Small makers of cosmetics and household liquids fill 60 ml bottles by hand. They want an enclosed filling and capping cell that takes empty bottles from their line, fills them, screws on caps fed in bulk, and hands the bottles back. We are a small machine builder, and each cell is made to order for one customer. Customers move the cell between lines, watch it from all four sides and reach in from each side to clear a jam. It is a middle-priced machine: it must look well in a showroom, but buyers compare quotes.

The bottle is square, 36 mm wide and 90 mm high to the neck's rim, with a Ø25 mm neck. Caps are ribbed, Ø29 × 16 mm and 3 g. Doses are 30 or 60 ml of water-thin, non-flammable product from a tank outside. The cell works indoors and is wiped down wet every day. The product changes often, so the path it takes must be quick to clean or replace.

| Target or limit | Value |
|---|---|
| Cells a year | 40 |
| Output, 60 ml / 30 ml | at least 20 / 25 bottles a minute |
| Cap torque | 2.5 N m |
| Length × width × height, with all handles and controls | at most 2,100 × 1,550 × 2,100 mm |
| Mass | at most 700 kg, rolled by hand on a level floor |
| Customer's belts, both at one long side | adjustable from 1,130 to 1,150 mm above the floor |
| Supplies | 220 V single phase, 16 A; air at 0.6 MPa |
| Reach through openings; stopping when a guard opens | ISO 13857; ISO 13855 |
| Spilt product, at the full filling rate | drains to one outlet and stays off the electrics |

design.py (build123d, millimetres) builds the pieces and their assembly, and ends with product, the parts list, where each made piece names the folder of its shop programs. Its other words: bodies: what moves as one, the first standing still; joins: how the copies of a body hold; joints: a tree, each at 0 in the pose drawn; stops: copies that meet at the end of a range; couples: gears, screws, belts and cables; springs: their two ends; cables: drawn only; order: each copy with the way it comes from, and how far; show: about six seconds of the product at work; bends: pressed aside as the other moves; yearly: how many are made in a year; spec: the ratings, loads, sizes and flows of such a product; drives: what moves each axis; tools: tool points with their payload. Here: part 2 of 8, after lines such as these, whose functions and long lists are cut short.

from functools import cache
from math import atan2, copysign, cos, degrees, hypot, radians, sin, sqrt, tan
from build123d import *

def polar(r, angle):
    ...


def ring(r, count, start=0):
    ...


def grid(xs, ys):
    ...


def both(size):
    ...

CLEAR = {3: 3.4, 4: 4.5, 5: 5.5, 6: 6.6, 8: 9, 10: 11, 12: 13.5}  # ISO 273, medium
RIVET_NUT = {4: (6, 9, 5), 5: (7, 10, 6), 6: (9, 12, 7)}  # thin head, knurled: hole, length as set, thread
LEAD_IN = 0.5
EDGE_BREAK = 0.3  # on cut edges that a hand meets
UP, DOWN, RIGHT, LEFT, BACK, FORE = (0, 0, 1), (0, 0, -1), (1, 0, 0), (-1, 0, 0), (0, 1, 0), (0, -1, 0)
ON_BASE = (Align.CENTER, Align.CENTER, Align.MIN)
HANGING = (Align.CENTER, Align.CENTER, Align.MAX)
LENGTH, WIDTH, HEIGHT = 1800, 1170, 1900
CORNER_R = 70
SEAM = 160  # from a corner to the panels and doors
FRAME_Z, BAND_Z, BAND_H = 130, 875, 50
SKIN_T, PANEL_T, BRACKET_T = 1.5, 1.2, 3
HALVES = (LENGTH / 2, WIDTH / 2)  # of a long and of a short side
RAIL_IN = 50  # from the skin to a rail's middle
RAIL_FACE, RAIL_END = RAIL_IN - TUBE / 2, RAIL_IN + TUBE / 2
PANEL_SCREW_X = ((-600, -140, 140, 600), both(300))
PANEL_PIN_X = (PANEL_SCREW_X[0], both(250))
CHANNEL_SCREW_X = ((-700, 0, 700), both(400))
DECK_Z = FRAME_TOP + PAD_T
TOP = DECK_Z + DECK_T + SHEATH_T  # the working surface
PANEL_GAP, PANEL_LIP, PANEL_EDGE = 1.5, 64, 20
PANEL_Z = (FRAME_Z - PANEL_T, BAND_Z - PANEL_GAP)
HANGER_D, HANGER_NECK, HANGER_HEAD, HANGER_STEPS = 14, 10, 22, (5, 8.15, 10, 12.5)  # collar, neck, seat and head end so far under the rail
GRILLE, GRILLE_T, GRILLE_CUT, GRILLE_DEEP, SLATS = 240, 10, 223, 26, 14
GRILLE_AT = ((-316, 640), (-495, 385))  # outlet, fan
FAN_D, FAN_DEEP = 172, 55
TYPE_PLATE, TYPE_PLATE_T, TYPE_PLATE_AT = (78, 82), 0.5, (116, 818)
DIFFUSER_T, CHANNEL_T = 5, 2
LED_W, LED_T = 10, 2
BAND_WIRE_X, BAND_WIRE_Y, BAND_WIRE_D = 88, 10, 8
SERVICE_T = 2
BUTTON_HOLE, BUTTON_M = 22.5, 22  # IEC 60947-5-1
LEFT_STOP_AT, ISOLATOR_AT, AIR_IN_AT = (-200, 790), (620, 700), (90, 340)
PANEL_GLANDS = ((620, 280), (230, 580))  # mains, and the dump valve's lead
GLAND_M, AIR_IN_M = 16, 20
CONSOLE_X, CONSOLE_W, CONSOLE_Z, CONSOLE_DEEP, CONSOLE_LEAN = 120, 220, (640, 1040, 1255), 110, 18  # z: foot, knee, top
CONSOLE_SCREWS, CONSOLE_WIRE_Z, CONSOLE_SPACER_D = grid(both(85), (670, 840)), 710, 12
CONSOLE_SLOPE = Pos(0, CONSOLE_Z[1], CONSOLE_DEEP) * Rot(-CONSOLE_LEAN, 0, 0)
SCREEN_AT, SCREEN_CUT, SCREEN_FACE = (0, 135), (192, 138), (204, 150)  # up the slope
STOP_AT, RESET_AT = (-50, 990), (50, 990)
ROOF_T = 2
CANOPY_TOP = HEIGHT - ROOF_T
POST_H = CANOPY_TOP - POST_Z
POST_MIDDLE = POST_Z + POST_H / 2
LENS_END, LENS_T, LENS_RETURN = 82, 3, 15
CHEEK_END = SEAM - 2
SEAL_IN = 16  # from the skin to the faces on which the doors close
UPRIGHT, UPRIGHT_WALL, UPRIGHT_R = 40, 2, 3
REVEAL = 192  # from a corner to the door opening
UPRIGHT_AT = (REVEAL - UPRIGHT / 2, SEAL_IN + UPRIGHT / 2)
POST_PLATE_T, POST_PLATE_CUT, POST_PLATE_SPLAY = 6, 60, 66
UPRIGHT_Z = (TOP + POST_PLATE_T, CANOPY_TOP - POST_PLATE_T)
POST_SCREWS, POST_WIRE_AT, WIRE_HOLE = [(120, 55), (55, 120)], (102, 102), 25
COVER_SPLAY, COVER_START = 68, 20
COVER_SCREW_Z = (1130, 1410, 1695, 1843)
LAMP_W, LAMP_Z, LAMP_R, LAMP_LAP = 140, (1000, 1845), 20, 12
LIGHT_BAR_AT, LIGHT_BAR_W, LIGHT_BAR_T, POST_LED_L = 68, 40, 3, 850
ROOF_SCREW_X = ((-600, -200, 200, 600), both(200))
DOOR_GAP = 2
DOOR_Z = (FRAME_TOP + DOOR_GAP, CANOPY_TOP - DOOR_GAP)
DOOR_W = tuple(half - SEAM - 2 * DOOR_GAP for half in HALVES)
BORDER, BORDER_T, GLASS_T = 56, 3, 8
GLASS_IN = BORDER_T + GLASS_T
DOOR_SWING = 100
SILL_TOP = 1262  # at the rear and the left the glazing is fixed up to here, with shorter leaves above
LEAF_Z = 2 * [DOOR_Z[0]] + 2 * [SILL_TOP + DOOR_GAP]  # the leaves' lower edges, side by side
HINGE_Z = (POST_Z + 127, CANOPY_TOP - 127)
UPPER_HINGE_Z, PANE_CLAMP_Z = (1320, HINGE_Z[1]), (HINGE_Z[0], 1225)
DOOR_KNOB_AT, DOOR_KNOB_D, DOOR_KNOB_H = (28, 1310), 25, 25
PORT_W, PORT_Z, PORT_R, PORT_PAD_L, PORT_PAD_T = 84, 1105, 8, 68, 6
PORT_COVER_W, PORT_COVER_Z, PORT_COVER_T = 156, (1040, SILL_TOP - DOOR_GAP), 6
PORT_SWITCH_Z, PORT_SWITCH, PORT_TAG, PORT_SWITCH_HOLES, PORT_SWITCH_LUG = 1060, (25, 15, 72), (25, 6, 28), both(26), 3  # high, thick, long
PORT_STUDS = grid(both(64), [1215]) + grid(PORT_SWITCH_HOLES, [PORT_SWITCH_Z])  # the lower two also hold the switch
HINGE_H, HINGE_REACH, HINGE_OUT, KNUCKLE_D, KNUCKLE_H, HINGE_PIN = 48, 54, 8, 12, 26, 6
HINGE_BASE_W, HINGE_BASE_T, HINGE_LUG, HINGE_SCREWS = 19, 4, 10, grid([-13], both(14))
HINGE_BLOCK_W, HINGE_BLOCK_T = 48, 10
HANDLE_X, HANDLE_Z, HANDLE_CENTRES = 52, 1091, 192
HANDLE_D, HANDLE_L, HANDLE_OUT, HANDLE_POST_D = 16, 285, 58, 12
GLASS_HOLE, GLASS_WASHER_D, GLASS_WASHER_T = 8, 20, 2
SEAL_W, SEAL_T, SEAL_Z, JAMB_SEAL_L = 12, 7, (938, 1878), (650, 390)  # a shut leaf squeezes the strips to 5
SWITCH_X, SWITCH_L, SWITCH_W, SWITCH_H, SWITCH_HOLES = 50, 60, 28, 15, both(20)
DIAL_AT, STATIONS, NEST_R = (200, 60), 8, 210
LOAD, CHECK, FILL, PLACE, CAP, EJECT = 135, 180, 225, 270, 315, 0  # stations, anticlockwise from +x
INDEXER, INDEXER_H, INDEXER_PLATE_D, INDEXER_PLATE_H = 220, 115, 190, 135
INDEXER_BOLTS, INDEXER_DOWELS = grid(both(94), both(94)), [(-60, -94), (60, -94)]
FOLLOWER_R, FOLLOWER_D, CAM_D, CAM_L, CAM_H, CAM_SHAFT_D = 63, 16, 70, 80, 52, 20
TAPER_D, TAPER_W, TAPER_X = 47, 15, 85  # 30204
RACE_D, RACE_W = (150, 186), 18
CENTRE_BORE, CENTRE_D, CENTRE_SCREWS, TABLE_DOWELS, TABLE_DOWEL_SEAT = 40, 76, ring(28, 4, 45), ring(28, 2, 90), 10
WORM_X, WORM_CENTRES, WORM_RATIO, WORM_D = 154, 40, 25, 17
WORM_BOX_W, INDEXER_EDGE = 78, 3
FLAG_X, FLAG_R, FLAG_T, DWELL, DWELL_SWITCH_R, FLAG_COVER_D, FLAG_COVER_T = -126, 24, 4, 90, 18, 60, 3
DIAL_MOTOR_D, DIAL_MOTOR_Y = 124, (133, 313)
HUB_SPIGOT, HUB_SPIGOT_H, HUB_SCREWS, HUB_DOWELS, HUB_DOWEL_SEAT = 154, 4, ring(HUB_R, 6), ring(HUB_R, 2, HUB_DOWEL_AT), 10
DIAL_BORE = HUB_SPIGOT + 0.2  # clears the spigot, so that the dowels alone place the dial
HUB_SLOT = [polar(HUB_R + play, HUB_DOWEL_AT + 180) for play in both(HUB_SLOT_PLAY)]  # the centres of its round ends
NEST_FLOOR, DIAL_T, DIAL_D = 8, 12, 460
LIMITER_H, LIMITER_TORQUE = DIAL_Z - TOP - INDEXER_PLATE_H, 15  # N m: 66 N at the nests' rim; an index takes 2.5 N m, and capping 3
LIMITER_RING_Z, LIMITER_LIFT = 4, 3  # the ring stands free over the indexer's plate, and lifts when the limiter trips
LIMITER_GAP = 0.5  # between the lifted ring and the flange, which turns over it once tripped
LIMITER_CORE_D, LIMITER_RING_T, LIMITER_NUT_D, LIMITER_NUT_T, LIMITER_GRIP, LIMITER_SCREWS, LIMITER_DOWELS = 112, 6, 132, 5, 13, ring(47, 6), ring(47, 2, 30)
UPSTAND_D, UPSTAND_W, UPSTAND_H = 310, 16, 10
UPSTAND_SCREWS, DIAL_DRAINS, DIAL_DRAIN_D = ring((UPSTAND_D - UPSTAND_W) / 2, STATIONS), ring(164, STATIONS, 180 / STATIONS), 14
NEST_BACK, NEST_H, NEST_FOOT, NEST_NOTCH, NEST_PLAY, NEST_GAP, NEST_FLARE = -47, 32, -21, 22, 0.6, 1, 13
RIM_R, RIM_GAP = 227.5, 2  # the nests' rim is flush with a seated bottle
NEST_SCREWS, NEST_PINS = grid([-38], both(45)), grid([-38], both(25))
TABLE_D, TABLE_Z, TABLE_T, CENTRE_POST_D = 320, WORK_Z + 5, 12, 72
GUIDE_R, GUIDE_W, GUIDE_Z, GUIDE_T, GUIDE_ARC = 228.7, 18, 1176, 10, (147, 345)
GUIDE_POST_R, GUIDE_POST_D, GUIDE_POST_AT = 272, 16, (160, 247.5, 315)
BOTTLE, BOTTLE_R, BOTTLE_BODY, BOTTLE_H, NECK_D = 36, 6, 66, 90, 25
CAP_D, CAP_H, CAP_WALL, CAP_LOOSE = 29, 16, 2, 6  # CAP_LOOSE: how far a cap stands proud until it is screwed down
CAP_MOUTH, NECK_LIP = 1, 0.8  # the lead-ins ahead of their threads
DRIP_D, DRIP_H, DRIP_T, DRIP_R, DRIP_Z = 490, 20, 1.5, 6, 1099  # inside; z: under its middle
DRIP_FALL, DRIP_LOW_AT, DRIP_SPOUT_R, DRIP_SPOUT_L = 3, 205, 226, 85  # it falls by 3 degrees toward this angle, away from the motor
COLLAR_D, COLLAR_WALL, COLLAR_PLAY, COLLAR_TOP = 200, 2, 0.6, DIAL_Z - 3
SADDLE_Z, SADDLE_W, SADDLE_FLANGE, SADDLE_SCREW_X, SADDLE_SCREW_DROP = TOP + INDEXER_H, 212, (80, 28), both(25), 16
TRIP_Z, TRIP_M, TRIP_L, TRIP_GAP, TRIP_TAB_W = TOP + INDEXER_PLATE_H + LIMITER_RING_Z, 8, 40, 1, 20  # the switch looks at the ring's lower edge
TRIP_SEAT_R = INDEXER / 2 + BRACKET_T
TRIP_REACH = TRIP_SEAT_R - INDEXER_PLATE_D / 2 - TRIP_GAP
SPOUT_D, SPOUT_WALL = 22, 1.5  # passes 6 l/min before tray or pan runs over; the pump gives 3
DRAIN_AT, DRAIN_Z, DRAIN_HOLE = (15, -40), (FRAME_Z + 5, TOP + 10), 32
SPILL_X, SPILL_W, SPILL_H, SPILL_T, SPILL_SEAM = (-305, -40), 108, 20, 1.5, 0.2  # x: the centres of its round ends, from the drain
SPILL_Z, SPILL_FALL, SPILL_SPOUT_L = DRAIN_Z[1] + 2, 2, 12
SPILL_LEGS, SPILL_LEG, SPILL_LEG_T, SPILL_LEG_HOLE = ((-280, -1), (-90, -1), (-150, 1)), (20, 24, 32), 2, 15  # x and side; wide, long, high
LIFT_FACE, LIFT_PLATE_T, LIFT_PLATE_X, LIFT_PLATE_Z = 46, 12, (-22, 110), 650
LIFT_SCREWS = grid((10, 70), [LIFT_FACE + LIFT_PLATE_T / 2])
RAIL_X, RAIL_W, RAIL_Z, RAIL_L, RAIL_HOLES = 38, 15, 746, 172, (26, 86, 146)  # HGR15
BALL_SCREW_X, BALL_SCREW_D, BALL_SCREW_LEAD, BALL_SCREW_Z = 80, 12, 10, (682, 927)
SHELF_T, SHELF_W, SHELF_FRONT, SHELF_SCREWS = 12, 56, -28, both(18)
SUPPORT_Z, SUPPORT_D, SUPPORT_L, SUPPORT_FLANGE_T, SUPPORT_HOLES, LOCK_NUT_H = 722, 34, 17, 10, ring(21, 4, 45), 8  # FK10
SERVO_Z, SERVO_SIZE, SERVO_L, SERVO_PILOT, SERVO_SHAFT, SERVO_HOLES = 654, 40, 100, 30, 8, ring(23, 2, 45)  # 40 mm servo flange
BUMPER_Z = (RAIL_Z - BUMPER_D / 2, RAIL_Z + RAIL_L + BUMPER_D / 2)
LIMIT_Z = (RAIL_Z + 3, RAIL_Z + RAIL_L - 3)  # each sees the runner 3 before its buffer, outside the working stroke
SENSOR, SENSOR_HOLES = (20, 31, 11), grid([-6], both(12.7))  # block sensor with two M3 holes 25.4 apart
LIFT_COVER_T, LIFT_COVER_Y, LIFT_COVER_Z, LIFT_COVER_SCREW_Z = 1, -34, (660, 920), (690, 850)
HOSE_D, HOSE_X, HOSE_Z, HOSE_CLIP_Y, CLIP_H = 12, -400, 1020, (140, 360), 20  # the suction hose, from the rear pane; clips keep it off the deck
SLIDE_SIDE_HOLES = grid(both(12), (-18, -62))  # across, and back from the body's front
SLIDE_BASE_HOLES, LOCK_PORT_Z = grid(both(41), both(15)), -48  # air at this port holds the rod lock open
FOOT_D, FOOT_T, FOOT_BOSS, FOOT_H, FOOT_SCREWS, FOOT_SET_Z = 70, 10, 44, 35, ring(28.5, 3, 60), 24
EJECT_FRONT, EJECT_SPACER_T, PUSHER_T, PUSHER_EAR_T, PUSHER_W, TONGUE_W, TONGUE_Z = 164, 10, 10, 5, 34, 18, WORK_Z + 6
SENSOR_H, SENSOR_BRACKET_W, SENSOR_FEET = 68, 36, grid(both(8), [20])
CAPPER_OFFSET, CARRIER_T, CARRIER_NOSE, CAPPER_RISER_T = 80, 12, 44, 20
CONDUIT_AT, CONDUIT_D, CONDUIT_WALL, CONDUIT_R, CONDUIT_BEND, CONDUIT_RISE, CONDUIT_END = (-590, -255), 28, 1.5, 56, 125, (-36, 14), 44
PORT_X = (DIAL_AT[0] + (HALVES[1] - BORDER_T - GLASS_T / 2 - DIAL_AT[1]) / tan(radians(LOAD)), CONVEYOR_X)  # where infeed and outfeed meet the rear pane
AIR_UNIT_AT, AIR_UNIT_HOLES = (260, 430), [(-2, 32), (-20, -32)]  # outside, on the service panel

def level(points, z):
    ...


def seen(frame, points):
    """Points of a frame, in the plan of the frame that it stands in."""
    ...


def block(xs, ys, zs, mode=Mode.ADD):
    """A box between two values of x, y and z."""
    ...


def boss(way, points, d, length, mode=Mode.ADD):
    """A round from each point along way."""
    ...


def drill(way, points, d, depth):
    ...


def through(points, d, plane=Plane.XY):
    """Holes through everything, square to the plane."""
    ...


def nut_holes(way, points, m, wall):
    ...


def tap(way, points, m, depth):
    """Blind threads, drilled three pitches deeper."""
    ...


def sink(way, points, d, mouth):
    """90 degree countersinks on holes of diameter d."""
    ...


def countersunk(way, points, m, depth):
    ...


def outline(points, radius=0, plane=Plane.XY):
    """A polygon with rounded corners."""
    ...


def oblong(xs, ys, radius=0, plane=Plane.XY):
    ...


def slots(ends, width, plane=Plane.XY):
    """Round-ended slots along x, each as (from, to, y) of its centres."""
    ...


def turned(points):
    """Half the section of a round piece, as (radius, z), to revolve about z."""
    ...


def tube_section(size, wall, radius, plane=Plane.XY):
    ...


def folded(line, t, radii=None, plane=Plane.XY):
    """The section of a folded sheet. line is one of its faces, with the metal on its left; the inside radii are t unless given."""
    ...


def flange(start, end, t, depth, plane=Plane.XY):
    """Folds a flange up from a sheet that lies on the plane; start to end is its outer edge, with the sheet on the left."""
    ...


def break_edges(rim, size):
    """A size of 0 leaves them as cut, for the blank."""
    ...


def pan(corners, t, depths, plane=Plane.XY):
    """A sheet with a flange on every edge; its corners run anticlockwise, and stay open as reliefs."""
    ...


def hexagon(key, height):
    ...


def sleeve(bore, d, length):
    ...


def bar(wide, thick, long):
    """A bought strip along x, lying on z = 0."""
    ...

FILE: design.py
# ================================================================ Cabinet


@cache
def make_corner_cover(edge=EDGE_BREAK):
    line = [(RAIL_FACE, SEAM), (0, SEAM), (0, 0), (SEAM, 0), (SEAM, RAIL_FACE)]
    with BuildPart() as cover:
        extrude(folded(line, SKIN_T, [SKIN_T, CORNER_R - SKIN_T, SKIN_T]), amount=PANEL_Z[1] - PANEL_Z[0])
        break_edges(cover.edges().filter_by(Plane.XY), edge)
    return cover.part


def side_panel(side, edge, ends=(-1, 1), t=PANEL_T):
    """Starts a panel for a side or half of one, face down on z = 0, with y its height above the floor; its top flange has keyholes for the hangers."""
    (x0, x1), low, high = (end * (HALVES[side] - SEAM) + gap for end, gap in zip(ends, (PANEL_GAP, -PANEL_GAP))), FRAME_Z - t, PANEL_Z[1]
    pan([(x0, low), (x1, low), (x1, high), (x0, high)], t, (PANEL_LIP, PANEL_EDGE, PANEL_LIP, PANEL_EDGE))
    if edge:  # the lower lip, by which it is lifted off: along it, and under both ends
        chamfer(edges().filter_by(Axis.X).group_by(Axis.Z)[-1].sort_by(Axis.Y)[:2], edge)
        for x in (x0 + 3 * t, x1 - 3 * t):
            extrude(outline([(x - edge, low), (x + edge, low), (x, low + edge)]), amount=PANEL_LIP, mode=Mode.SUBTRACT)
    drill(BACK, [(x, low, RAIL_IN) for x in PANEL_SCREW_X[side] if x0 < x < x1], 7.5, t)
    for x in PANEL_PIN_X[side]:
        if x0 < x < x1:
            drill(FORE, [(x, high, RAIL_IN)], HANGER_D + 1, t)
            block([x + dx for dx in both(HANGER_NECK / 2 + 0.5)], (high - t, high), (RAIL_IN, PANEL_LIP), Mode.SUBTRACT)


@cache
def make_panel_hanger():
    """Its collar holds a panel that is screwed up. Unscrewed, the panel sinks on to the head and hangs there, until it is lifted to the neck and drawn out."""
    (collar, neck, seat, end), r, bore = HANGER_STEPS, HANGER_D / 2, CLEAR[6] / 2
    steps = [(bore, 0), (r, 0), (r, collar), (HANGER_NECK / 2, collar), (HANGER_NECK / 2, neck), (r, neck), (r, seat), (HANGER_HEAD / 2, seat), (HANGER_HEAD / 2, end), (bore, end)]
    with BuildPart() as hanger:
        revolve(turned([(x, -z) for x, z in steps]), Axis.Z)
    return hanger.part


def from_inside(*points):
    return [(-x, z) for x, z in points]


@cache
def make_front_panel(edge=EDGE_BREAK):
    with BuildPart() as panel:
        side_panel(0, edge)
        with BuildSketch():
            with Locations(*from_inside(*GRILLE_AT)):
                RectangleRounded(GRILLE_CUT, GRILLE_CUT, 2)
        extrude(amount=PANEL_T, mode=Mode.SUBTRACT)
    return panel.part


@cache
def make_right_panel(edge=EDGE_BREAK):
    with BuildPart() as panel:
        side_panel(1, edge)
    return panel.part


@cache
def make_rear_panel(edge=EDGE_BREAK):
    with BuildPart() as panel:
        side_panel(0, edge, (0, 1))
    return panel.part


@cache
def make_service_panel(edge=EDGE_BREAK):
    """Carries the supplies and the console, and stays on: the valves are reached by the rear panel beside it."""
    with BuildPart() as panel:
        side_panel(0, edge, (-1, 0), SERVICE_T)
        through(from_inside(ISOLATOR_AT), BUTTON_HOLE)
        through(from_inside(*PANEL_GLANDS), GLAND_M + 0.5)
        through(from_inside(AIR_IN_AT), AIR_IN_M + 0.5)
        through(from_inside(*seen(Pos(AIR_UNIT_AT), AIR_UNIT_HOLES)), RIVET_NUT[4][0])
        through(from_inside(*seen(Pos(CONSOLE_X, 0), CONSOLE_SCREWS)), CLEAR[6])
        through(from_inside((CONSOLE_X, CONSOLE_WIRE_Z)), WIRE_HOLE)
    return panel.part


def console_profile(back):
    """As (height, distance out), from the back round the front to the back again."""
    foot, knee, top = CONSOLE_Z
    return [(foot, back), (foot, CONSOLE_DEEP), (knee, CONSOLE_DEEP), (top, CONSOLE_DEEP - (top - knee) * tan(radians(CONSOLE_LEAN))), (top, back)]


@cache
def make_console_body():
    """Its back lies on z = 0, with y the height above the floor."""
    x = CONSOLE_W / 2
    with BuildPart() as body:
        section = folded([(-x, CONSOLE_DEEP + 5), (-x, 0), (x, 0), (x, CONSOLE_DEEP + 5)], PANEL_T, plane=Plane.XZ.offset(-CONSOLE_Z[0]))
        extrude(section, amount=CONSOLE_Z[2] - CONSOLE_Z[0], dir=BACK)
        extrude(outline(console_profile(-10), 3, Plane.YZ), amount=CONSOLE_W, both=True, mode=Mode.INTERSECT)
        through(CONSOLE_SCREWS, CLEAR[6])
        through([(0, CONSOLE_WIRE_Z)], WIRE_HOLE + 0.6)
    return body.part


@cache
def make_console_lid(edge=EDGE_BREAK):
    with BuildPart() as lid:
        extrude(folded(console_profile(0), PANEL_T, plane=Plane.YZ), amount=CONSOLE_W / 2, both=True)
        break_edges(lid.edges().filter_by(Plane.YZ), edge)
        with BuildSketch(Plane(CONSOLE_SLOPE * Pos(SCREEN_AT))):
            RectangleRounded(*SCREEN_CUT, 2)
        extrude(amount=2 * PANEL_T, both=True, mode=Mode.SUBTRACT)
        through([STOP_AT, RESET_AT], BUTTON_HOLE)
        through(CONSOLE_SCREWS, CLEAR[6])
    return lid.part


@cache
def make_console_spacer():
    with BuildPart() as spacer:
        plain_round(CONSOLE_SPACER_D, CONSOLE_DEEP - PANEL_T)
        tap(UP, [(0, 0, 0)], 6, 12)
        tap(DOWN, [(0, 0, CONSOLE_DEEP - PANEL_T)], 6, 12)
    return spacer.part


@cache
def make_left_panel(edge=EDGE_BREAK):
    with BuildPart() as panel:
        side_panel(1, edge)
        through(from_inside(LEFT_STOP_AT), BUTTON_HOLE)
    return panel.part


@cache
def make_type_plate():
    with BuildPart() as plate:
        extrude(oblong(both(TYPE_PLATE[0] / 2), both(TYPE_PLATE[1] / 2), 3), amount=TYPE_PLATE_T)
    return plate.part


@cache
def make_grille():
    """Louvred filter grille; the panel's face is z = 0, and four barbs catch behind it."""
    inner, step = GRILLE_CUT / 2 - 0.3, (GRILLE - 20) / SLATS
    with BuildPart() as grille:
        extrude(oblong(both(GRILLE / 2), both(GRILLE / 2), 4), amount=GRILLE_T)
        chamfer(grille.edges().group_by(Axis.Z)[-1], 2)
        extrude(oblong(both(inner), both(inner), 3), amount=-GRILLE_DEEP)
        block(both(inner - 2), both(inner - 2), (-GRILLE_DEEP + 2, 1), Mode.SUBTRACT)
        drill(UP, [(0, 0, -GRILLE_DEEP)], FAN_D - 8, 2)
        for k in range(SLATS):
            y = (k - (SLATS - 1) / 2) * step
            gap = [(y + 1, 0), (y + 9, 0), (y + 1, GRILLE_T + 1), (y - 7, GRILLE_T + 1)]
            extrude(outline(gap, plane=Plane.YZ), amount=inner - 3, both=True, mode=Mode.SUBTRACT)
        block(both(24), (GRILLE / 2 - 40, GRILLE / 2 - 16), (1, GRILLE_T + 1))  # release tab, with a hollow for the thumb and a ridge beside it
        extrude(Pos(0, 0, GRILLE_T - 1) * oblong((-11, 19), (GRILLE / 2 - 35, GRILLE / 2 - 21), 3), amount=2, mode=Mode.SUBTRACT)
        block((-22, -15), (GRILLE / 2 - 36, GRILLE / 2 - 18), (GRILLE_T, GRILLE_T + 3))
        for side in both(1):
            barb = [(side * inner, -PANEL_T), (side * (inner + 0.9), -PANEL_T), (side * inner, -PANEL_T - 5)]
            for y in both(70):
                extrude(outline(barb, plane=Plane.XZ.offset(y)), amount=8, both=True)
    return grille.part


@cache
def make_filter_mat():
    return bar(GRILLE_CUT - 5, 12, GRILLE_CUT - 5)


@cache
def make_fan():
    with BuildPart() as fan:
        Cylinder(FAN_D / 2, FAN_DEEP, align=HANGING)
        Hole(FAN_D / 2 - 4)
        Cylinder(32, FAN_DEEP, align=HANGING)
        with PolarLocations(0, 2, angular_range=180):
            with Locations((0, 0, 3 - FAN_DEEP)):
                Box(FAN_D - 4, 8, 3, align=HANGING)
        with PolarLocations(54, 5):
            with Locations((0, 0, -24)):
                Box(50, 44, 2, rotation=(35, 0, 0))
    return fan.part


def light_channel(side):
    deep, t, h = RAIL_FACE - DIFFUSER_T, CHANNEL_T, BAND_H / 2
    section = [(0, -h), (-deep, -h), (-deep, t - h), (-t, t - h), (-t, h - t), (-deep, h - t), (-deep, h), (0, h)]
    with BuildPart() as channel:
        extrude(outline(section, plane=Plane.YZ), amount=HALVES[side] - RAIL_END, both=True)
        drill(FORE, [(x, 0, 0) for x in CHANNEL_SCREW_X[side]], CLEAR[5], t)
        drill(UP, [(HALVES[side] - BAND_WIRE_X, -BAND_WIRE_Y, -h)], BAND_WIRE_D, t)
    return channel.part


@cache
def make_long_channel():
    return light_channel(0)


@cache
def make_short_channel():
    return light_channel(1)


@cache
def make_long_band_strip():
    return bar(LED_W, LED_T, LENGTH - 2 * RAIL_END - 50)


@cache
def make_short_band_strip():
    return bar(LED_W, LED_T, WIDTH - 2 * RAIL_END - 50)


@cache
def make_band_diffuser():
    """A quarter of the ring, from the middle of one side to the middle of the next; the gaps take up 20 K of warming."""
    with BuildPart() as diffuser:
        extrude(folded([(0, HALVES[1] - 1), (0, 0), (HALVES[0] - 1, 0)], DIFFUSER_T, [CORNER_R - DIFFUSER_T]), amount=BAND_H / 2, both=True)
    return diffuser.part


# ================================================================ Posts and roof


@cache
def make_post_plate():
    corners = [(POST_PLATE_CUT, SEAL_IN), (REVEAL, SEAL_IN), (REVEAL, POST_PLATE_SPLAY)]
    with BuildPart() as plate:
        extrude(outline(corners + [(y, x) for x, y in corners[::-1]], 2), amount=POST_PLATE_T)
        through(POST_SCREWS, 10)  # ISO 273 coarse, for a weldment
        through([POST_WIRE_AT], WIRE_HOLE + 0.6)
    return plate.part


@cache
def make_upright():
    with BuildPart() as tube:
        extrude(tube_section(UPRIGHT, UPRIGHT_WALL, UPRIGHT_R), amount=UPRIGHT_Z[1] - UPRIGHT_Z[0])
        nut_holes(LEFT, [(UPRIGHT / 2, 0, z - UPRIGHT_Z[0]) for z in COVER_SCREW_Z], 4, UPRIGHT_WALL)
    return tube.part


def head_rail(side):
    with BuildPart() as tube:
        extrude(tube_section(UPRIGHT, UPRIGHT_WALL, UPRIGHT_R, Plane.YZ), amount=HALVES[side] - REVEAL, both=True)
        nut_holes(DOWN, [(x, 0, UPRIGHT / 2) for x in ROOF_SCREW_X[side]], 4, UPRIGHT_WALL)
        nut_holes(UP, [(x + dx, 0, -UPRIGHT / 2) for x in both(SWITCH_X) for dx in SWITCH_HOLES], 4, UPRIGHT_WALL)
    return tube.part


@cache
def make_long_head_rail():
    return head_rail(0)


@cache
def make_short_head_rail():
    return head_rail(1)


@cache
def make_roof_bar():
    with BuildPart() as tube:
        extrude(tube_section(UPRIGHT, UPRIGHT_WALL, UPRIGHT_R, Plane.XZ), amount=HALVES[1] - SEAL_IN - UPRIGHT, both=True)
        drill(UP, [(0, 0, -UPRIGHT / 2)], 5, UPRIGHT_WALL)  # vents the weld
    return tube.part


@cache
def make_light_bar():
    with BuildPart() as flat:
        Box(LIGHT_BAR_T, LIGHT_BAR_W, UPRIGHT_Z[1] - UPRIGHT_Z[0], align=ON_BASE)
    return flat.part


def post_cheek(heights):
    """Drilled for a hinge or a clamp at each height from its middle."""
    line = [(LENS_END, LENS_RETURN), (LENS_END, 0), (CHEEK_END, 0), (CHEEK_END, SEAL_IN)]
    with BuildPart() as cheek:
        extrude(folded(line, SKIN_T), amount=POST_H / 2, both=True)
        drill(BACK, [(SEAM + x, 0, z + dz) for z in heights for x, dz in HINGE_SCREWS], CLEAR[5], SKIN_T)
    return cheek.part


@cache
def make_post_cheek():
    """The same either way up, so that it serves both sides of a post."""
    return post_cheek([z - POST_MIDDLE for z in HINGE_Z])


@cache
def make_left_sill_cheek():
    return post_cheek([z - POST_MIDDLE for z in PANE_CLAMP_Z + UPPER_HINGE_Z])


@cache
def make_right_sill_cheek():
    """Stands upside down."""
    return post_cheek([POST_MIDDLE - z for z in PANE_CLAMP_Z + UPPER_HINGE_Z])


@cache
def make_hinge_block():
    """Welded to the side of an upright, which so takes the leaf's load; the hinge's screws pass the cheek into its edge."""
    with BuildPart() as nut_plate:
        extrude(oblong((0, HINGE_BLOCK_W), both(HINGE_H / 2), 2), amount=HINGE_BLOCK_T / 2, both=True)
        tap(RIGHT, [(0, z, 0) for _, z in HINGE_SCREWS], 5, 12)
    return nut_plate.part


@cache
def make_post_lens():
    line = [(LENS_RETURN, LENS_END), (0, LENS_END), (0, 0), (LENS_END, 0), (LENS_END, LENS_RETURN)]
    with BuildPart() as lens:
        extrude(folded(line, LENS_T, [LENS_T, CORNER_R - LENS_T, LENS_T]), amount=POST_H)
    return lens.part


@cache
def make_post_cover():
    face, low = REVEAL + SKIN_T, TOP + 1
    line = [(face, COVER_START), (face, COVER_SPLAY), (COVER_SPLAY, face), (COVER_START, face)]
    splay = Plane(origin=((face + COVER_SPLAY) / 2, (face + COVER_SPLAY) / 2, 0), x_dir=(-1, 1, 0), z_dir=(1, 1, 0))
    with BuildPart() as cover:
        extrude(folded(line, SKIN_T), amount=CANOPY_TOP - UPRIGHT - 1 - low)
        extrude(oblong(both(LAMP_W / 2), [z - low for z in LAMP_Z], LAMP_R, splay), amount=-SKIN_T, mode=Mode.SUBTRACT)
        drill(LEFT, [(face, UPRIGHT_AT[1], z - low) for z in COVER_SCREW_Z], CLEAR[4], SKIN_T)
        drill(FORE, [(UPRIGHT_AT[1], face, z - low) for z in COVER_SCREW_Z], CLEAR[4], SKIN_T)
    return cover.part


@cache
def make_lamp_diffuser():
    with BuildPart() as pane:
        extrude(oblong(both(LAMP_W / 2 + LAMP_LAP), (-LAMP_LAP, LAMP_Z[1] - LAMP_Z[0] + LAMP_LAP), LAMP_R), amount=LENS_T)
    return pane.part


@cache
def make_post_strip():
    return bar(LED_W, LED_T, POST_LED_L)


@cache
def make_lamp_strip():
    return bar(LED_W, LED_T, POST_LED_L)


@cache
def make_roof(edge=EDGE_BREAK):
    with BuildPart() as roof:
        extrude(oblong(both(HALVES[0]), both(HALVES[1]), CORNER_R), amount=ROOF_T)
        break_edges(roof.edges().filter_by(Plane.XY), edge)
        through(ROOF_SCREWS, 5)
    return roof.part


# ================================================================ Doors


def door_frame(side, edge):
    """Edges a leaf along its hinges and its top, and a full leaf at its foot too; x runs from the hinges, y up."""
    w, h = DOOR_W[side % 2], DOOR_Z[1] - LEAF_Z[side]
    foot = [(w, 0), (w, BORDER), (BORDER, BORDER)] if LEAF_Z[side] < SILL_TOP else [(BORDER, 0)]
    with BuildPart() as frame:
        extrude(outline([(0, 0), *foot, (BORDER, h - BORDER), (w, h - BORDER), (w, h), (0, h)], 2), amount=BORDER_T)
        break_edges(frame.edges().filter_by(Plane.XY), edge)
    return frame.part


def grip_posts(side):
    """Where a leaf is drilled for its handle or knob: from the side's middle, and height."""
    return [(HANDLE_X, HANDLE_Z + dz) for dz in both(HANDLE_CENTRES / 2)] if LEAF_Z[side] < SILL_TOP else [DOOR_KNOB_AT]


def pane(side):
    w = DOOR_W[side % 2]
    with BuildPart() as glass:
        extrude(oblong((0, w), (0, DOOR_Z[1] - LEAF_Z[side]), 2), amount=GLASS_T)
        through([(w + DOOR_GAP - x, z - LEAF_Z[side]) for x, z in grip_posts(side)], GLASS_HOLE)
    return glass.part


def sill_frame(side, edge):
    """Edges a fixed pane at its foot and both ends; x from the side's middle."""
    x, h = DOOR_W[side] + DOOR_GAP, SILL_TOP - DOOR_Z[0]
    end = [(x, 0), (x, h), (x - BORDER, h), (x - BORDER, BORDER)]
    with BuildPart() as frame:
        extrude(outline(end + [(-u, v) for u, v in end[::-1]], 2), amount=BORDER_T)
        break_edges(frame.edges().filter_by(Plane.XY), edge)
    return frame.part


def sill_pane(side):
    """Starts a fixed pane."""
    extrude(oblong(both(DOOR_W[side] + DOOR_GAP), (0, SILL_TOP - DOOR_Z[0]), 2), amount=GLASS_T)


@cache
def make_long_door_frame(edge=EDGE_BREAK):
    return door_frame(0, edge)


@cache
def make_short_door_frame(edge=EDGE_BREAK):
    return door_frame(1, edge)


@cache
def make_long_pane():
    return pane(0)


@cache
def make_short_pane():
    return pane(1)


@cache
def make_long_upper_door_frame(edge=EDGE_BREAK):
    return door_frame(2, edge)


@cache
def make_short_upper_door_frame(edge=EDGE_BREAK):
    return door_frame(3, edge)


@cache
def make_long_upper_pane():
    return pane(2)


@cache
def make_short_upper_pane():
    return pane(3)


@cache
def make_long_sill_frame(edge=EDGE_BREAK):
    return sill_frame(0, edge)


@cache
def make_short_sill_frame(edge=EDGE_BREAK):
    return sill_frame(1, edge)


@cache
def make_long_sill_pane():
    """Bottles come and go by its two ports with the doors shut, each with four studs round it; the product hose enters under the infeed."""
    with BuildPart() as glass:
        sill_pane(0)
        for x in PORT_X:
            extrude(oblong((-x - PORT_W / 2, PORT_W / 2 - x), (PORT_Z - DOOR_Z[0], POST_H), PORT_R), amount=GLASS_T, mode=Mode.SUBTRACT)
            through(seen(Pos(-x, -DOOR_Z[0]), PORT_STUDS), GLASS_HOLE)
        through([(-HOSE_X, HOSE_Z - DOOR_Z[0])], WIRE_HOLE)
    return glass.part


@cache
def make_short_sill_pane():
    with BuildPart() as glass:
        sill_pane(1)
    return glass.part


@cache
def make_port_pad():
    return bar(GLASS_T, PORT_PAD_T, PORT_PAD_L)


@cache
def make_port_cover():
    """Shuts a port while the cell is off the line. In the line, the flange of the conveyor's tunnel takes its place on the studs, with a tag of its own;
    500 of tunnel (600 at the outfeed) make up the 850 of ISO 13857. With neither in place the port's switch stops the cell."""
    with BuildPart() as cover:
        extrude(oblong(both(PORT_COVER_W / 2), (0, PORT_COVER_Z[1] - PORT_COVER_Z[0]), PORT_R), amount=PORT_COVER_T)
        through(above(PORT_STUDS, PORT_COVER_Z[0]), 6)
    return cover.part


@cache
def make_port_switch():
    h, t, length = PORT_SWITCH
    with BuildPart() as switch:
        extrude(oblong(both(length / 2), both(h / 2), 3), amount=PORT_SWITCH_LUG)
        extrude(oblong(both(PORT_TAG[2] / 2), both(h / 2), 3), amount=t)
        through(grid(PORT_SWITCH_HOLES, [0]), CLEAR[5])
    return switch.part


@cache
def make_port_tag():
    return bar(*PORT_TAG)


@cache
def make_pane_clamp():
    """A hinge's jaws on a fixed foot; it stands like a hinge."""
    back, nose = HINGE_OUT + GLASS_IN + 3, HINGE_REACH - HINGE_H / 2
    with BuildPart() as clamp:
        with BuildSketch(Plane.XZ.offset(-back)):
            with Locations((nose, 0)):
                Circle(HINGE_H / 2)
                Rectangle(nose + 1, HINGE_H, align=(Align.MAX, Align.CENTER))
        extrude(amount=back - 3)
        block((DOOR_GAP, HINGE_REACH), (HINGE_OUT, HINGE_OUT + GLASS_IN), both(HINGE_H), Mode.SUBTRACT)
        block((-HINGE_BASE_W, 0), (HINGE_OUT - HINGE_BASE_T, HINGE_OUT), both(HINGE_H / 2))
        drill(FORE, [(x, HINGE_OUT, z) for x, z in HINGE_SCREWS], CLEAR[5], HINGE_BASE_T)
    return clamp.part


@cache
def make_door_knob():
    neck, rim = HANDLE_POST_D / 2 + 1, DOOR_KNOB_D / 2
    with BuildPart() as knob:
        revolve(turned([(0, 0), (neck, 0), (neck, 10), (rim, 14), (rim, DOOR_KNOB_H - 1), (rim - 1, DOOR_KNOB_H), (0, DOOR_KNOB_H)]), Axis.Z)
        drill(UP, [(0, 0, 0)], 5, 16)
    return knob.part


@cache
def make_hinge_base():
    """The pin is the z axis; the post lies toward -x and +y. Two lugs stop the leaf when it is open."""
    with BuildPart() as base:
        block((-HINGE_BASE_W, -KNUCKLE_D / 2 - 0.5), (HINGE_OUT - HINGE_BASE_T, HINGE_OUT), both(HINGE_H / 2))
        for z in (-HINGE_H / 2, KNUCKLE_H / 2 + 0.1):
            boss(UP, [(0, 0, z)], KNUCKLE_D, (HINGE_H - KNUCKLE_H) / 2 - 0.1)
            block((-KNUCKLE_D / 2 - 0.5, -2), (0, HINGE_OUT), (z, z + (HINGE_H - KNUCKLE_H) / 2 - 0.1))
        Cylinder(HINGE_PIN / 2, HINGE_H)
        with Locations(Rot(0, 0, -DOOR_SWING)):
            for z in (-HINGE_H / 2, KNUCKLE_H / 2 + 0.1):
                block((0, HINGE_LUG), (0, HINGE_OUT), (z, z + (HINGE_H - KNUCKLE_H) / 2 - 0.1))
        drill(FORE, [(x, HINGE_OUT, z) for x, z in HINGE_SCREWS], CLEAR[5], HINGE_BASE_T)
    return base.part


@cache
def make_hinge_clamp():
    """Grips the leaf between two D-shaped jaws."""
    back, nose = HINGE_OUT + GLASS_IN + 3, HINGE_REACH - HINGE_H / 2
    with BuildPart() as clamp:
        with BuildSketch(Plane.XZ.offset(-back)):
            with Locations((nose, 0)):
                Circle(HINGE_H / 2)
                Rectangle(nose + 1, HINGE_H, align=(Align.MAX, Align.CENTER))
        extrude(amount=back - 3)
        block((DOOR_GAP, HINGE_REACH), (HINGE_OUT, HINGE_OUT + GLASS_IN), both(HINGE_H), Mode.SUBTRACT)
        block((-2, HINGE_LUG + 3), (0, HINGE_OUT), both(HINGE_H), Mode.SUBTRACT)
        block((-2, 2), (0, HINGE_OUT + 2), both(HINGE_H), Mode.SUBTRACT)
        block((-1, DOOR_GAP), (HINGE_OUT + 2, back), both(HINGE_H / 2))
        block((0, HINGE_LUG + 6), (0, HINGE_OUT), both(KNUCKLE_H / 2))
        block((0, DOOR_GAP), (0, back), both(KNUCKLE_H / 2))
        Cylinder(KNUCKLE_D / 2, KNUCKLE_H)
        Hole(HINGE_PIN / 2 + 0.05)
    return clamp.part


@cache
def make_handle():
    """Its posts stand on z = 0, and its bar lies along y."""
    posts = [(0, y, 0) for y in both(HANDLE_CENTRES / 2)]
    with BuildPart() as handle:
        boss(BACK, [(0, -HANDLE_L / 2, HANDLE_OUT)], HANDLE_D, HANDLE_L)
        chamfer(handle.edges().filter_by(GeomType.CIRCLE), 1)
        boss(UP, posts, HANDLE_POST_D, HANDLE_OUT)
        drill(UP, posts, 5, 16)
    return handle.part


@cache
def make_outer_washer():
    return sleeve(5.3, GLASS_WASHER_D, GLASS_WASHER_T)


@cache
def make_inner_washer():
    """Its sleeve keeps the screw off the glass."""
    with BuildPart() as washer:
        Cylinder(GLASS_WASHER_D / 2, GLASS_WASHER_T, align=ON_BASE)
        Cylinder(GLASS_HOLE / 2 - 0.25, GLASS_T - 1, align=HANGING)
        Hole(5.3 / 2)
    return washer.part

@cache
def make_long_seal():
    return bar(SEAL_W, SEAL_T, LENGTH - 2 * REVEAL)


@cache
def make_short_seal():
    return bar(SEAL_W, SEAL_T, WIDTH - 2 * REVEAL)


@cache
def make_jamb_seal():
    return bar(JAMB_SEAL_L[0], SEAL_T, SEAL_W)


@cache
def make_upper_jamb_seal():
    return bar(JAMB_SEAL_L[1], SEAL_T, SEAL_W)


@cache
def make_door_switch():
    with BuildPart() as switch:
        extrude(oblong(both(SWITCH_L / 2), (1 - UPRIGHT / 2, 1 - UPRIGHT / 2 + SWITCH_W), 2), amount=-SWITCH_H)
        through([(x, 0) for x in SWITCH_HOLES], CLEAR[4])
    return switch.part


@cache
def make_door_magnet():
    return bar(SWITCH_H - 2, SEAL_IN + 1 - GLASS_IN, SWITCH_L)


# ================================================================ A1: indexer and dial


@cache
def make_indexer_housing():
    """Stands on z = 0 with the plate's axis on z; the cam lies along x."""
    half, axis, race = INDEXER / 2, (FOLLOWER_R, CAM_H), INDEXER_H - RACE_W
    with BuildPart() as housing:
        extrude(oblong(both(half), both(half), 6), amount=INDEXER_H)
        chamfer(housing.edges().group_by(Axis.Z)[-1], INDEXER_EDGE)
        extrude(oblong(both(half - 15), both(half - 8), 48, Plane.XY.offset(14)), amount=race - 20, mode=Mode.SUBTRACT)
        for way, x in ((RIGHT, -half), (LEFT, half)):
            boss(way, [(x, *axis)], TAPER_D + 12, half - TAPER_X + 4)
        drill(RIGHT, [(-TAPER_X - TAPER_W, *axis)], TAPER_D, 2 * (TAPER_X + TAPER_W))
        drill(LEFT, [(half, *axis)], CAM_SHAFT_D + 1, INDEXER)
        room = 2 - FLAG_X - half
        boss(LEFT, [(-half, *axis)], FLAG_COVER_D, room + FLAG_COVER_T)  # covers the dwell flag and holds its switch
        drill(LEFT, [(-half, *axis)], FLAG_COVER_D - 2 * FLAG_COVER_T, room)
        drill(LEFT, [(FLAG_X, FOLLOWER_R, CAM_H + DWELL_SWITCH_R)], 12, room)
        drill(DOWN, [(0, 0, INDEXER_H)], RACE_D[1], RACE_W)
        drill(DOWN, [(0, 0, INDEXER_H)], RACE_D[1] - 14, RACE_W + 7)
        boss(UP, [(0, 0, 0)], CENTRE_BORE + 12, INDEXER_PLATE_H)
        boss(DOWN, [(0, 0, INDEXER_PLATE_H)], CENTRE_D, 16)
        through([(0, 0)], CENTRE_BORE)
        through(INDEXER_BOLTS, CLEAR[8])
        drill(UP, level(INDEXER_DOWELS, 0), 8, 12)
        drill(DOWN, level(CENTRE_SCREWS, INDEXER_PLATE_H), 6, 14)
        drill(DOWN, level(TABLE_DOWELS, INDEXER_PLATE_H), 8, TABLE_DOWEL_SEAT)
        drill(BACK, [(x, -half, INDEXER_H - SADDLE_SCREW_DROP) for x in SADDLE_SCREW_X], 6, 12)
        boss(BACK, [(0, half, CAM_H)], 70, 3)  # inspection cover
    return housing.part


@cache
def make_indexer_plate():
    race = INDEXER_H - RACE_W
    with BuildPart() as plate:
        boss(UP, [(0, 0, INDEXER_H + 1)], INDEXER_PLATE_D, INDEXER_PLATE_H - INDEXER_H - 1)
        boss(UP, [(0, 0, race)], RACE_D[0], RACE_W + 1)
        boss(DOWN, level(ring(FOLLOWER_R, STATIONS, 90), race), FOLLOWER_D, race - CAM_H - CAM_D / 2 - 0.5)
        through([(0, 0)], CENTRE_D + 1)
        drill(DOWN, level(ring(FOLLOWER_R, STATIONS, 90), INDEXER_PLATE_H), 17, 3)
        drill(DOWN, level(LIMITER_SCREWS, INDEXER_PLATE_H), 6, 14)
        drill(DOWN, level(LIMITER_DOWELS, INDEXER_PLATE_H), 6, HUB_DOWEL_SEAT)
    return plate.part


@cache
def make_crossed_roller_ring():
    return sleeve(RACE_D[0] + 0.1, RACE_D[1], RACE_W)


@cache
def make_indexer_cam():
    """Barrel cam and worm wheel on the input shaft, which lies along x; their grooves and teeth are the unit's."""
    with BuildPart() as cam:
        boss(RIGHT, [(FLAG_X, 0, 0)], CAM_SHAFT_D - 0.1, WORM_X + WORM_BOX_W / 2 - 1 - FLAG_X)
        with BuildSketch(Plane.YZ.offset(FLAG_X)):  # this flag faces the switch for as long as the dial dwells
            add(sector(2 * FLAG_R, (90 - DWELL / 2, 90 + DWELL / 2), 0))
            Circle(FLAG_R, mode=Mode.INTERSECT)
        extrude(amount=FLAG_T)
        boss(RIGHT, [(-TAPER_X, 0, 0)], CAM_SHAFT_D + 8, 2 * TAPER_X)
        boss(RIGHT, [(-CAM_L / 2, 0, 0)], CAM_D, CAM_L)
        boss(RIGHT, [(WORM_X - 11, 0, 0)], 2 * WORM_CENTRES - WORM_D - 1, 22)
    return cam.part


@cache
def make_taper_bearing():
    return sleeve(CAM_SHAFT_D, TAPER_D, TAPER_W)


@cache
def make_worm_box():
    """About the cam shaft at the worm's plane."""
    near = WORM_X - INDEXER / 2
    with BuildPart() as box:
        extrude(oblong(both(50), (-50, 68), 12, Plane.YZ), amount=WORM_BOX_W / 2, both=True)
        boss(RIGHT, [(-near, 0, 0)], 90, near)
        boss(BACK, [(0, 0, WORM_CENTRES)], 60, DIAL_MOTOR_Y[0] - FOLLOWER_R)
        boss(FORE, [(0, DIAL_MOTOR_Y[0] - FOLLOWER_R, WORM_CENTRES)], 118, 8)
        extrude(oblong(both(42), (-42, 60), 8, Plane.YZ), amount=30, both=True, mode=Mode.SUBTRACT)
        drill(RIGHT, [(-near, 0, 0)], CAM_SHAFT_D, near + WORM_BOX_W / 2)
        drill(BACK, [(0, -47, WORM_CENTRES)], WORM_D + 0.1, 120)
    return box.part


@cache
def make_dial_stator():
    """Along +y from its flange, with fins, a terminal box, and a cowl over brake and fan."""
    length = DIAL_MOTOR_Y[1] - DIAL_MOTOR_Y[0]
    with BuildPart() as motor:
        with BuildSketch(Plane.XZ):
            Circle(DIAL_MOTOR_D / 2 - 9)
            with PolarLocations(DIAL_MOTOR_D / 2 - 6, 16):
                Rectangle(12, 4)
        extrude(amount=-length)
        boss(BACK, [(0, 0, 0)], 118, 10)
        boss(BACK, [(0, length, 0)], DIAL_MOTOR_D, 85)
        block((-DIAL_MOTOR_D / 2 - 25, -45), (50, 130), both(36))
        drill(BACK, [(0, 0, 0)], WORM_D + 0.1, length + 78)
        drill(BACK, [(0, 30, 0)], 60, 110)
        drill(BACK, [(0, length + 10, 0)], 100, 68)
    return motor.part


@cache
def make_dial_rotor():
    """Worm, cage, brake disc and fan on one shaft."""
    length, worm = DIAL_MOTOR_Y[1] - DIAL_MOTOR_Y[0], DIAL_MOTOR_Y[0] - FOLLOWER_R + 46
    with BuildPart() as rotor:
        boss(BACK, [(0, -worm, 0)], WORM_D, worm + length + 74)
        boss(BACK, [(0, 31, 0)], 59, 108)
        boss(BACK, [(0, length + 36, 0)], 80, 6)
        boss(BACK, [(0, length + 58, 0)], 94, 14)
    return rotor.part


@cache
def make_dial_brake():
    return sleeve(24, 100, 25.5)


def barrel_sensor(d, length, key, reach):
    """Its nut seats on z = 0; it reaches through the wall under it, and looks along -z."""
    with BuildPart() as sensor:
        boss(UP, [(0, 0, -reach)], d, length)
        hexagon(key, d / 4 + 1.5)
    return sensor.part


@cache
def make_dwell_switch():
    return barrel_sensor(12, 35, 17, FLAG_COVER_T + 1)


@cache
def make_limiter_hub():
    """The torque limiter's half on the indexer's plate. At the set torque, in index or dwell, the balls leave their seats, the dial stands
    and the ring moves off the trip switch; it engages again in one position only. Balls and disc springs are the unit's."""
    with BuildPart() as hub:
        boss(UP, [(0, 0, LIMITER_RING_Z)], INDEXER_PLATE_D, LIMITER_RING_T)
        Cylinder(LIMITER_CORE_D / 2, LIMITER_H, align=ON_BASE)
        boss(DOWN, [(0, 0, LIMITER_H)], LIMITER_NUT_D, LIMITER_NUT_T)
        through([(0, 0)], CENTRE_D + 1)
        through(LIMITER_SCREWS, CLEAR[6])
        drill(DOWN, level(LIMITER_SCREWS, LIMITER_H), 11, LIMITER_H - LIMITER_GRIP)
        through(LIMITER_DOWELS, 6)
    return hub.part


@cache
def make_limiter_flange():
    """The half that carries the dial."""
    top, underside = LIMITER_H + HUB_SPIGOT_H, LIMITER_RING_Z + LIMITER_RING_T + LIMITER_LIFT + LIMITER_GAP
    with BuildPart() as output:
        boss(DOWN, [(0, 0, LIMITER_H)], INDEXER_PLATE_D, LIMITER_H - underside)
        boss(DOWN, [(0, 0, top)], HUB_SPIGOT - 0.2, HUB_SPIGOT_H)
        chamfer(output.edges().sort_by(Axis.Z)[-1], LEAD_IN)
        through([(0, 0)], LIMITER_CORE_D + 0.05)
        drill(DOWN, [(0, 0, top)], LIMITER_NUT_D + 1, HUB_SPIGOT_H + LIMITER_NUT_T)
        drill(DOWN, level(HUB_SCREWS, LIMITER_H), 6, 16)
        drill(DOWN, level(HUB_DOWELS, LIMITER_H), 6, HUB_DOWEL_SEAT)
    return output.part


@cache
def make_trip_switch():
    return barrel_sensor(TRIP_M, TRIP_L, 13, TRIP_REACH)


@cache
def make_dial():
    with BuildPart() as dial:
        Cylinder(DIAL_D / 2, DIAL_T, align=ON_BASE)
        Hole(DIAL_BORE / 2)
        through(HUB_SCREWS, CLEAR[6])
        through(HUB_DOWELS[:1], 6)
        with BuildSketch():  # the second dowel only clocks the dial, in a radial slot
            SlotCenterPoint(HUB_DOWELS[1], HUB_SLOT[1], 6)
        extrude(amount=DIAL_T, mode=Mode.SUBTRACT)
        through(UPSTAND_SCREWS, CLEAR[5])
        through(DIAL_DRAINS, DIAL_DRAIN_D)
        with PolarLocations(NEST_R, STATIONS):
            with Locations(*NEST_SCREWS):
                Hole(5 / 2)
            with Locations(*NEST_PINS):
                Hole(4 / 2)
    return dial.part


@cache
def make_dial_upstand():
    """Bedded on sealant under the station table's rim. What runs inward from a nest stops at it, and falls through the dial into the drip tray."""
    with BuildPart() as upstand:
        Cylinder(UPSTAND_D / 2, UPSTAND_H, align=ON_BASE)
        Hole(UPSTAND_D / 2 - UPSTAND_W)
        through(UPSTAND_SCREWS, 5)
    return upstand.part


@cache
def make_nest():
    """An eighth of the star ring, about the bottle's axis. The pocket's flats keep the bottle from turning; the rim holds back the queue while the dial indexes."""
    slot, slope = (BOTTLE + NEST_PLAY) / 2, tan(radians(180 / STATIONS))
    side = [(x, (NEST_R + x) * slope - NEST_GAP / 2) for x in (NEST_BACK, BOTTLE)]
    with BuildPart() as nest:
        with BuildSketch():
            add(outline([(x, -y) for x, y in side] + side[::-1]))
            with Locations((-NEST_R, 0)):
                Circle(RIM_R, mode=Mode.INTERSECT)
        extrude(amount=NEST_H)
        block((NEST_BACK, NEST_FOOT), both(NEST_R), (NEST_FLOOR, NEST_H), Mode.SUBTRACT)
        block((NEST_BACK, 0), both(NEST_NOTCH / 2), (NEST_FLOOR, NEST_H), Mode.SUBTRACT)  # the pusher's tongue passes here
        mouth = [(-slot, -slot), (NEST_FLARE, -slot), (NEST_FLARE + 24, -slot - 6), (NEST_FLARE + 24, slot + 6), (NEST_FLARE, slot), (-slot, slot)]
        extrude(outline(mouth, BOTTLE_R - 0.5, Plane.XY.offset(NEST_FLOOR)), amount=NEST_H, mode=Mode.SUBTRACT)
        through(NEST_SCREWS, CLEAR[5])
        through(NEST_PINS, 4)
    return nest.part


@cache
def make_centre_post():
    h, bore, rim = TABLE_Z - TOP - INDEXER_PLATE_H, CENTRE_BORE / 2, CENTRE_POST_D / 2
    with BuildPart() as post:
        revolve(turned([(bore + 1, 0), (rim - LEAD_IN, 0), (rim, LEAD_IN), (rim, h - LEAD_IN), (rim - LEAD_IN, h), (bore + 1, h), (bore, h - 1), (bore, 1)]), Axis.Z)
        through(CENTRE_SCREWS, CLEAR[6])
        through(TABLE_DOWELS, 8)
    return post.part


@cache
def make_station_table():
    with BuildPart() as table:
        Cylinder(TABLE_D / 2, TABLE_T, align=ON_BASE)
        Hole(CENTRE_BORE / 2)
        through(CENTRE_SCREWS, CLEAR[6])
        through(TABLE_DOWELS, 8)
        countersunk(UP, level(seen(Rot(0, 0, CAP) * Pos(NEST_R - CAPPER_OFFSET, 0) * Rot(0, 0, 90), SLIDE_BASE_HOLES), 0), 6, TABLE_T)
        through([(EJECT_FRONT + back, y) for y, back in SLIDE_SIDE_HOLES], 4)
        for foot in TABLE_FEET:
            through(seen(foot, FOOT_SCREWS), 5)
        for bracket in SENSOR_BRACKETS:
            through(seen(bracket, SENSOR_FEET), 4)
    return table.part


@cache
def make_guide_rail():
    with BuildPart() as rail:
        with BuildSketch() as sketch:
            with BuildLine():
                arc = CenterArc((0, 0), GUIDE_R + GUIDE_W / 2, GUIDE_ARC[0], GUIDE_ARC[1] - GUIDE_ARC[0])
            SlotArc(arc, GUIDE_W)
            for angle in GUIDE_POST_AT:
                with Locations(Rot(0, 0, angle) * Pos(GUIDE_POST_R, 0)):
                    Circle(GUIDE_POST_D / 2 + 3)
                    Rectangle(GUIDE_POST_R - GUIDE_R - GUIDE_W / 2, GUIDE_POST_D + 6, align=(Align.MAX, Align.CENTER))
        extrude(amount=GUIDE_T)
        through([polar(GUIDE_POST_R, angle) for angle in GUIDE_POST_AT], 7)
    return rail.part


def plain_round(d, length):
    """Starts a turned bar with both ends chamfered."""
    r = d / 2
    revolve(turned([(0, 0), (r - LEAD_IN, 0), (r, LEAD_IN), (r, length - LEAD_IN), (r - LEAD_IN, length), (0, length)]), Axis.Z)


@cache
def make_guide_post():
    with BuildPart() as post:
        plain_round(GUIDE_POST_D, GUIDE_Z - TOP)
        tap(UP, [(0, 0, 0)], 6, 14)
        tap(DOWN, [(0, 0, GUIDE_Z - TOP)], 6, 14)
    return post.part


@cache
def make_bottle():
    with BuildPart() as bottle:
        extrude(oblong(both(BOTTLE / 2), both(BOTTLE / 2), BOTTLE_R), amount=BOTTLE_BODY + 4)
        chamfer(bottle.edges().group_by(Axis.Z)[-1], 4)
        Cylinder(NECK_D / 2, BOTTLE_H, align=ON_BASE)
        chamfer(bottle.edges().sort_by(Axis.Z)[-1], NECK_LIP)
        extrude(oblong(both(BOTTLE / 2 - 1.5), both(BOTTLE / 2 - 1.5), BOTTLE_R - 1.5, Plane.XY.offset(3)), amount=BOTTLE_BODY - 4, mode=Mode.SUBTRACT)
        drill(DOWN, [(0, 0, BOTTLE_H)], NECK_D - 5, BOTTLE_H / 2)
    return bottle.part


@cache
def make_bottle_cap():
    with BuildPart() as cap:
        Cylinder(CAP_D / 2, CAP_H, align=ON_BASE)
        chamfer(cap.edges().sort_by(Axis.Z)[-1], 1)
        drill(UP, [(0, 0, 0)], NECK_D + 0.2, CAP_H - CAP_WALL)
        sink(UP, [(0, 0, 0)], NECK_D + 0.2, NECK_D + 0.2 + 2 * CAP_MOUTH)
    return cap.part


# ================================================================ Drip tray, spill pan and drain


@cache
def make_drip_saddle():
    """Lies on the indexer's housing and is screwed to its front; a tab holds the trip switch."""
    (wide, deep), t, switch = SADDLE_FLANGE, BRACKET_T, TRIP_Z - SADDLE_Z
    with BuildPart() as saddle:
        with BuildSketch():
            RegularPolygon(SADDLE_W / 2, 8, major_radius=False, rotation=22.5)
            Circle(COLLAR_D / 2 - COLLAR_WALL - 1, mode=Mode.SUBTRACT)
        extrude(amount=t)
        flange((wide / 2, TRIP_SEAT_R), (-wide / 2, TRIP_SEAT_R), t, deep, Plane(origin=(0, 0, t), x_dir=RIGHT, z_dir=DOWN))
        flange((TRIP_SEAT_R, -TRIP_TAB_W / 2), (TRIP_SEAT_R, TRIP_TAB_W / 2), t, switch + TRIP_TAB_W / 2)
        drill(BACK, [(x, -TRIP_SEAT_R, -SADDLE_SCREW_DROP) for x in SADDLE_SCREW_X], CLEAR[6], t)
        drill(LEFT, [(TRIP_SEAT_R, 0, switch)], TRIP_M, t)
    return saddle.part


@cache
def make_drip_collar():
    """Rises through the tray to just under the dial; the trip switch looks through it below the tray."""
    foot = SADDLE_Z + BRACKET_T
    with BuildPart() as collar:
        Cylinder(COLLAR_D / 2, COLLAR_TOP - foot, align=ON_BASE)
        Hole(COLLAR_D / 2 - COLLAR_WALL)
        drill(LEFT, [(COLLAR_D / 2, 0, TRIP_Z - foot)], TRIP_M + 4, 2 * COLLAR_WALL)
    return collar.part


@cache
def make_drip_tray():
    """Wider than the dial, and roofs its drive. The floor's upper face is z = 0, and its low side is +x."""
    r = DRIP_D / 2
    with BuildPart() as tray:
        revolve(folded([(r, DRIP_H), (r, 0), ((COLLAR_D + COLLAR_PLAY) / 2, 0)], DRIP_T, [DRIP_R], Plane.XZ), Axis.Z)
        through([(DRIP_SPOUT_R, 0)], SPOUT_D - 2 * SPOUT_WALL)
    return tray.part


@cache
def make_drip_spout():
    return sleeve(SPOUT_D - 2 * SPOUT_WALL, SPOUT_D, DRIP_SPOUT_L)


@cache
def make_spill_pan_floor():
    """Lies under the pump's head and its hose joints, and under the drip tray's spout; it falls to the hole at its origin."""
    with BuildPart() as floor:
        extrude(slots([(*SPILL_X, 0)], SPILL_W), amount=SPILL_T)
        Hole(SPOUT_D / 2 - SPOUT_WALL)
    return floor.part


@cache
def make_spill_pan_wall():
    """One strip, butt welded in the middle of a side."""
    with BuildPart() as wall:
        extrude(slots([(*SPILL_X, 0)], SPILL_W), amount=SPILL_H)
        extrude(slots([(*SPILL_X, 0)], SPILL_W - 2 * SPILL_T), amount=SPILL_H, mode=Mode.SUBTRACT)
        block([sum(SPILL_X) / 2 + x for x in both(SPILL_SEAM / 2)], (-SPILL_W, 0), (0, SPILL_H), Mode.SUBTRACT)
    return wall.part


@cache
def make_spill_pan_spout():
    return sleeve(SPOUT_D - 2 * SPOUT_WALL, SPOUT_D, SPILL_SPOUT_L)


@cache
def make_spill_pan_leg():
    wide, long, high = SPILL_LEG
    with BuildPart() as leg:
        extrude(folded([(0, high), (0, 0), (long, 0)], SPILL_LEG_T, plane=Plane.YZ), amount=wide / 2, both=True)
        through([(0, SPILL_LEG_HOLE)], CLEAR[5])
    return leg.part


@cache
def make_drain_pipe(edge=EDGE_BREAK):
    """One length from over the deck to under the floor pan, so that the base holds no wet joint; it takes a hose to a can or gully."""
    with BuildPart() as pipe:
        Cylinder(CONDUIT_D / 2, DRAIN_Z[1] - DRAIN_Z[0], align=ON_BASE)
        Hole(CONDUIT_D / 2 - CONDUIT_WALL)
        break_edges(pipe.edges().group_by(Axis.Z)[0], edge)
    return pipe.part


# ================================================================ A2: nozzle lift and pump


@cache
def make_lift_plate(to_mill=0):
    """x as in the lift, y up from its lower end; the rail lies on its upper face. The edge that hangs under the deck is milled square."""
    h = DECK_Z - LIFT_PLATE_Z
    with BuildPart() as plate:
        extrude(oblong(LIFT_PLATE_X, (0, h + to_mill), 2), amount=LIFT_PLATE_T)
        through([(RAIL_X, RAIL_Z + z - LIFT_PLATE_Z) for z in RAIL_HOLES] + [(RAIL_X, z - LIFT_PLATE_Z) for z in BUMPER_Z], 4)
        through([(x, z + dz - LIFT_PLATE_Z) for z in LIMIT_Z for x, dz in SENSOR_HOLES], 3)
        through([(BALL_SCREW_X + x, z - LIFT_PLATE_Z) for z in (SUPPORT_Z - SHELF_T / 2, SERVO_Z + SHELF_T / 2) for x in SHELF_SCREWS], CLEAR[5])
        tap(FORE, [(x, h, LIFT_PLATE_T / 2) for x, _ in LIFT_SCREWS], 6, 16)
        for way, x in zip((RIGHT, LEFT), LIFT_PLATE_X):
            tap(way, [(x, z - LIFT_PLATE_Z, LIFT_PLATE_T / 2) for z in LIFT_COVER_SCREW_Z], 4, 10)
    return plate.part


def lift_shelf(bore, holes, d):
    with BuildPart() as shelf:
        extrude(oblong(both(SHELF_W / 2), (SHELF_FRONT, LIFT_FACE), 3), amount=SHELF_T)
        Hole(bore / 2)
        sink(DOWN, [(0, 0, SHELF_T)], bore, bore + 2 * LEAD_IN)
        through(holes, d)
        tap(FORE, [(x, LIFT_FACE, SHELF_T / 2) for x in SHELF_SCREWS], 5, 14)
    return shelf.part


@cache
def make_bearing_shelf():
    return lift_shelf(SUPPORT_D, SUPPORT_HOLES, 4)


@cache
def make_motor_shelf():
    return lift_shelf(SERVO_PILOT, SERVO_HOLES, 4)


@cache
def make_profile_rail():
    with BuildPart() as rail:
        Box(RAIL_W, RAIL_L, RAIL_W, align=(Align.CENTER, Align.MIN, Align.MIN))
        for x in both(RAIL_W / 2):
            drill(BACK, [(x, 0, 10)], 4, RAIL_L)
        drill(DOWN, [(0, y, RAIL_W) for y in RAIL_HOLES], CLEAR[4], RAIL_W)
        drill(DOWN, [(0, y, RAIL_W) for y in RAIL_HOLES], 7.5, 5)
    return rail.part
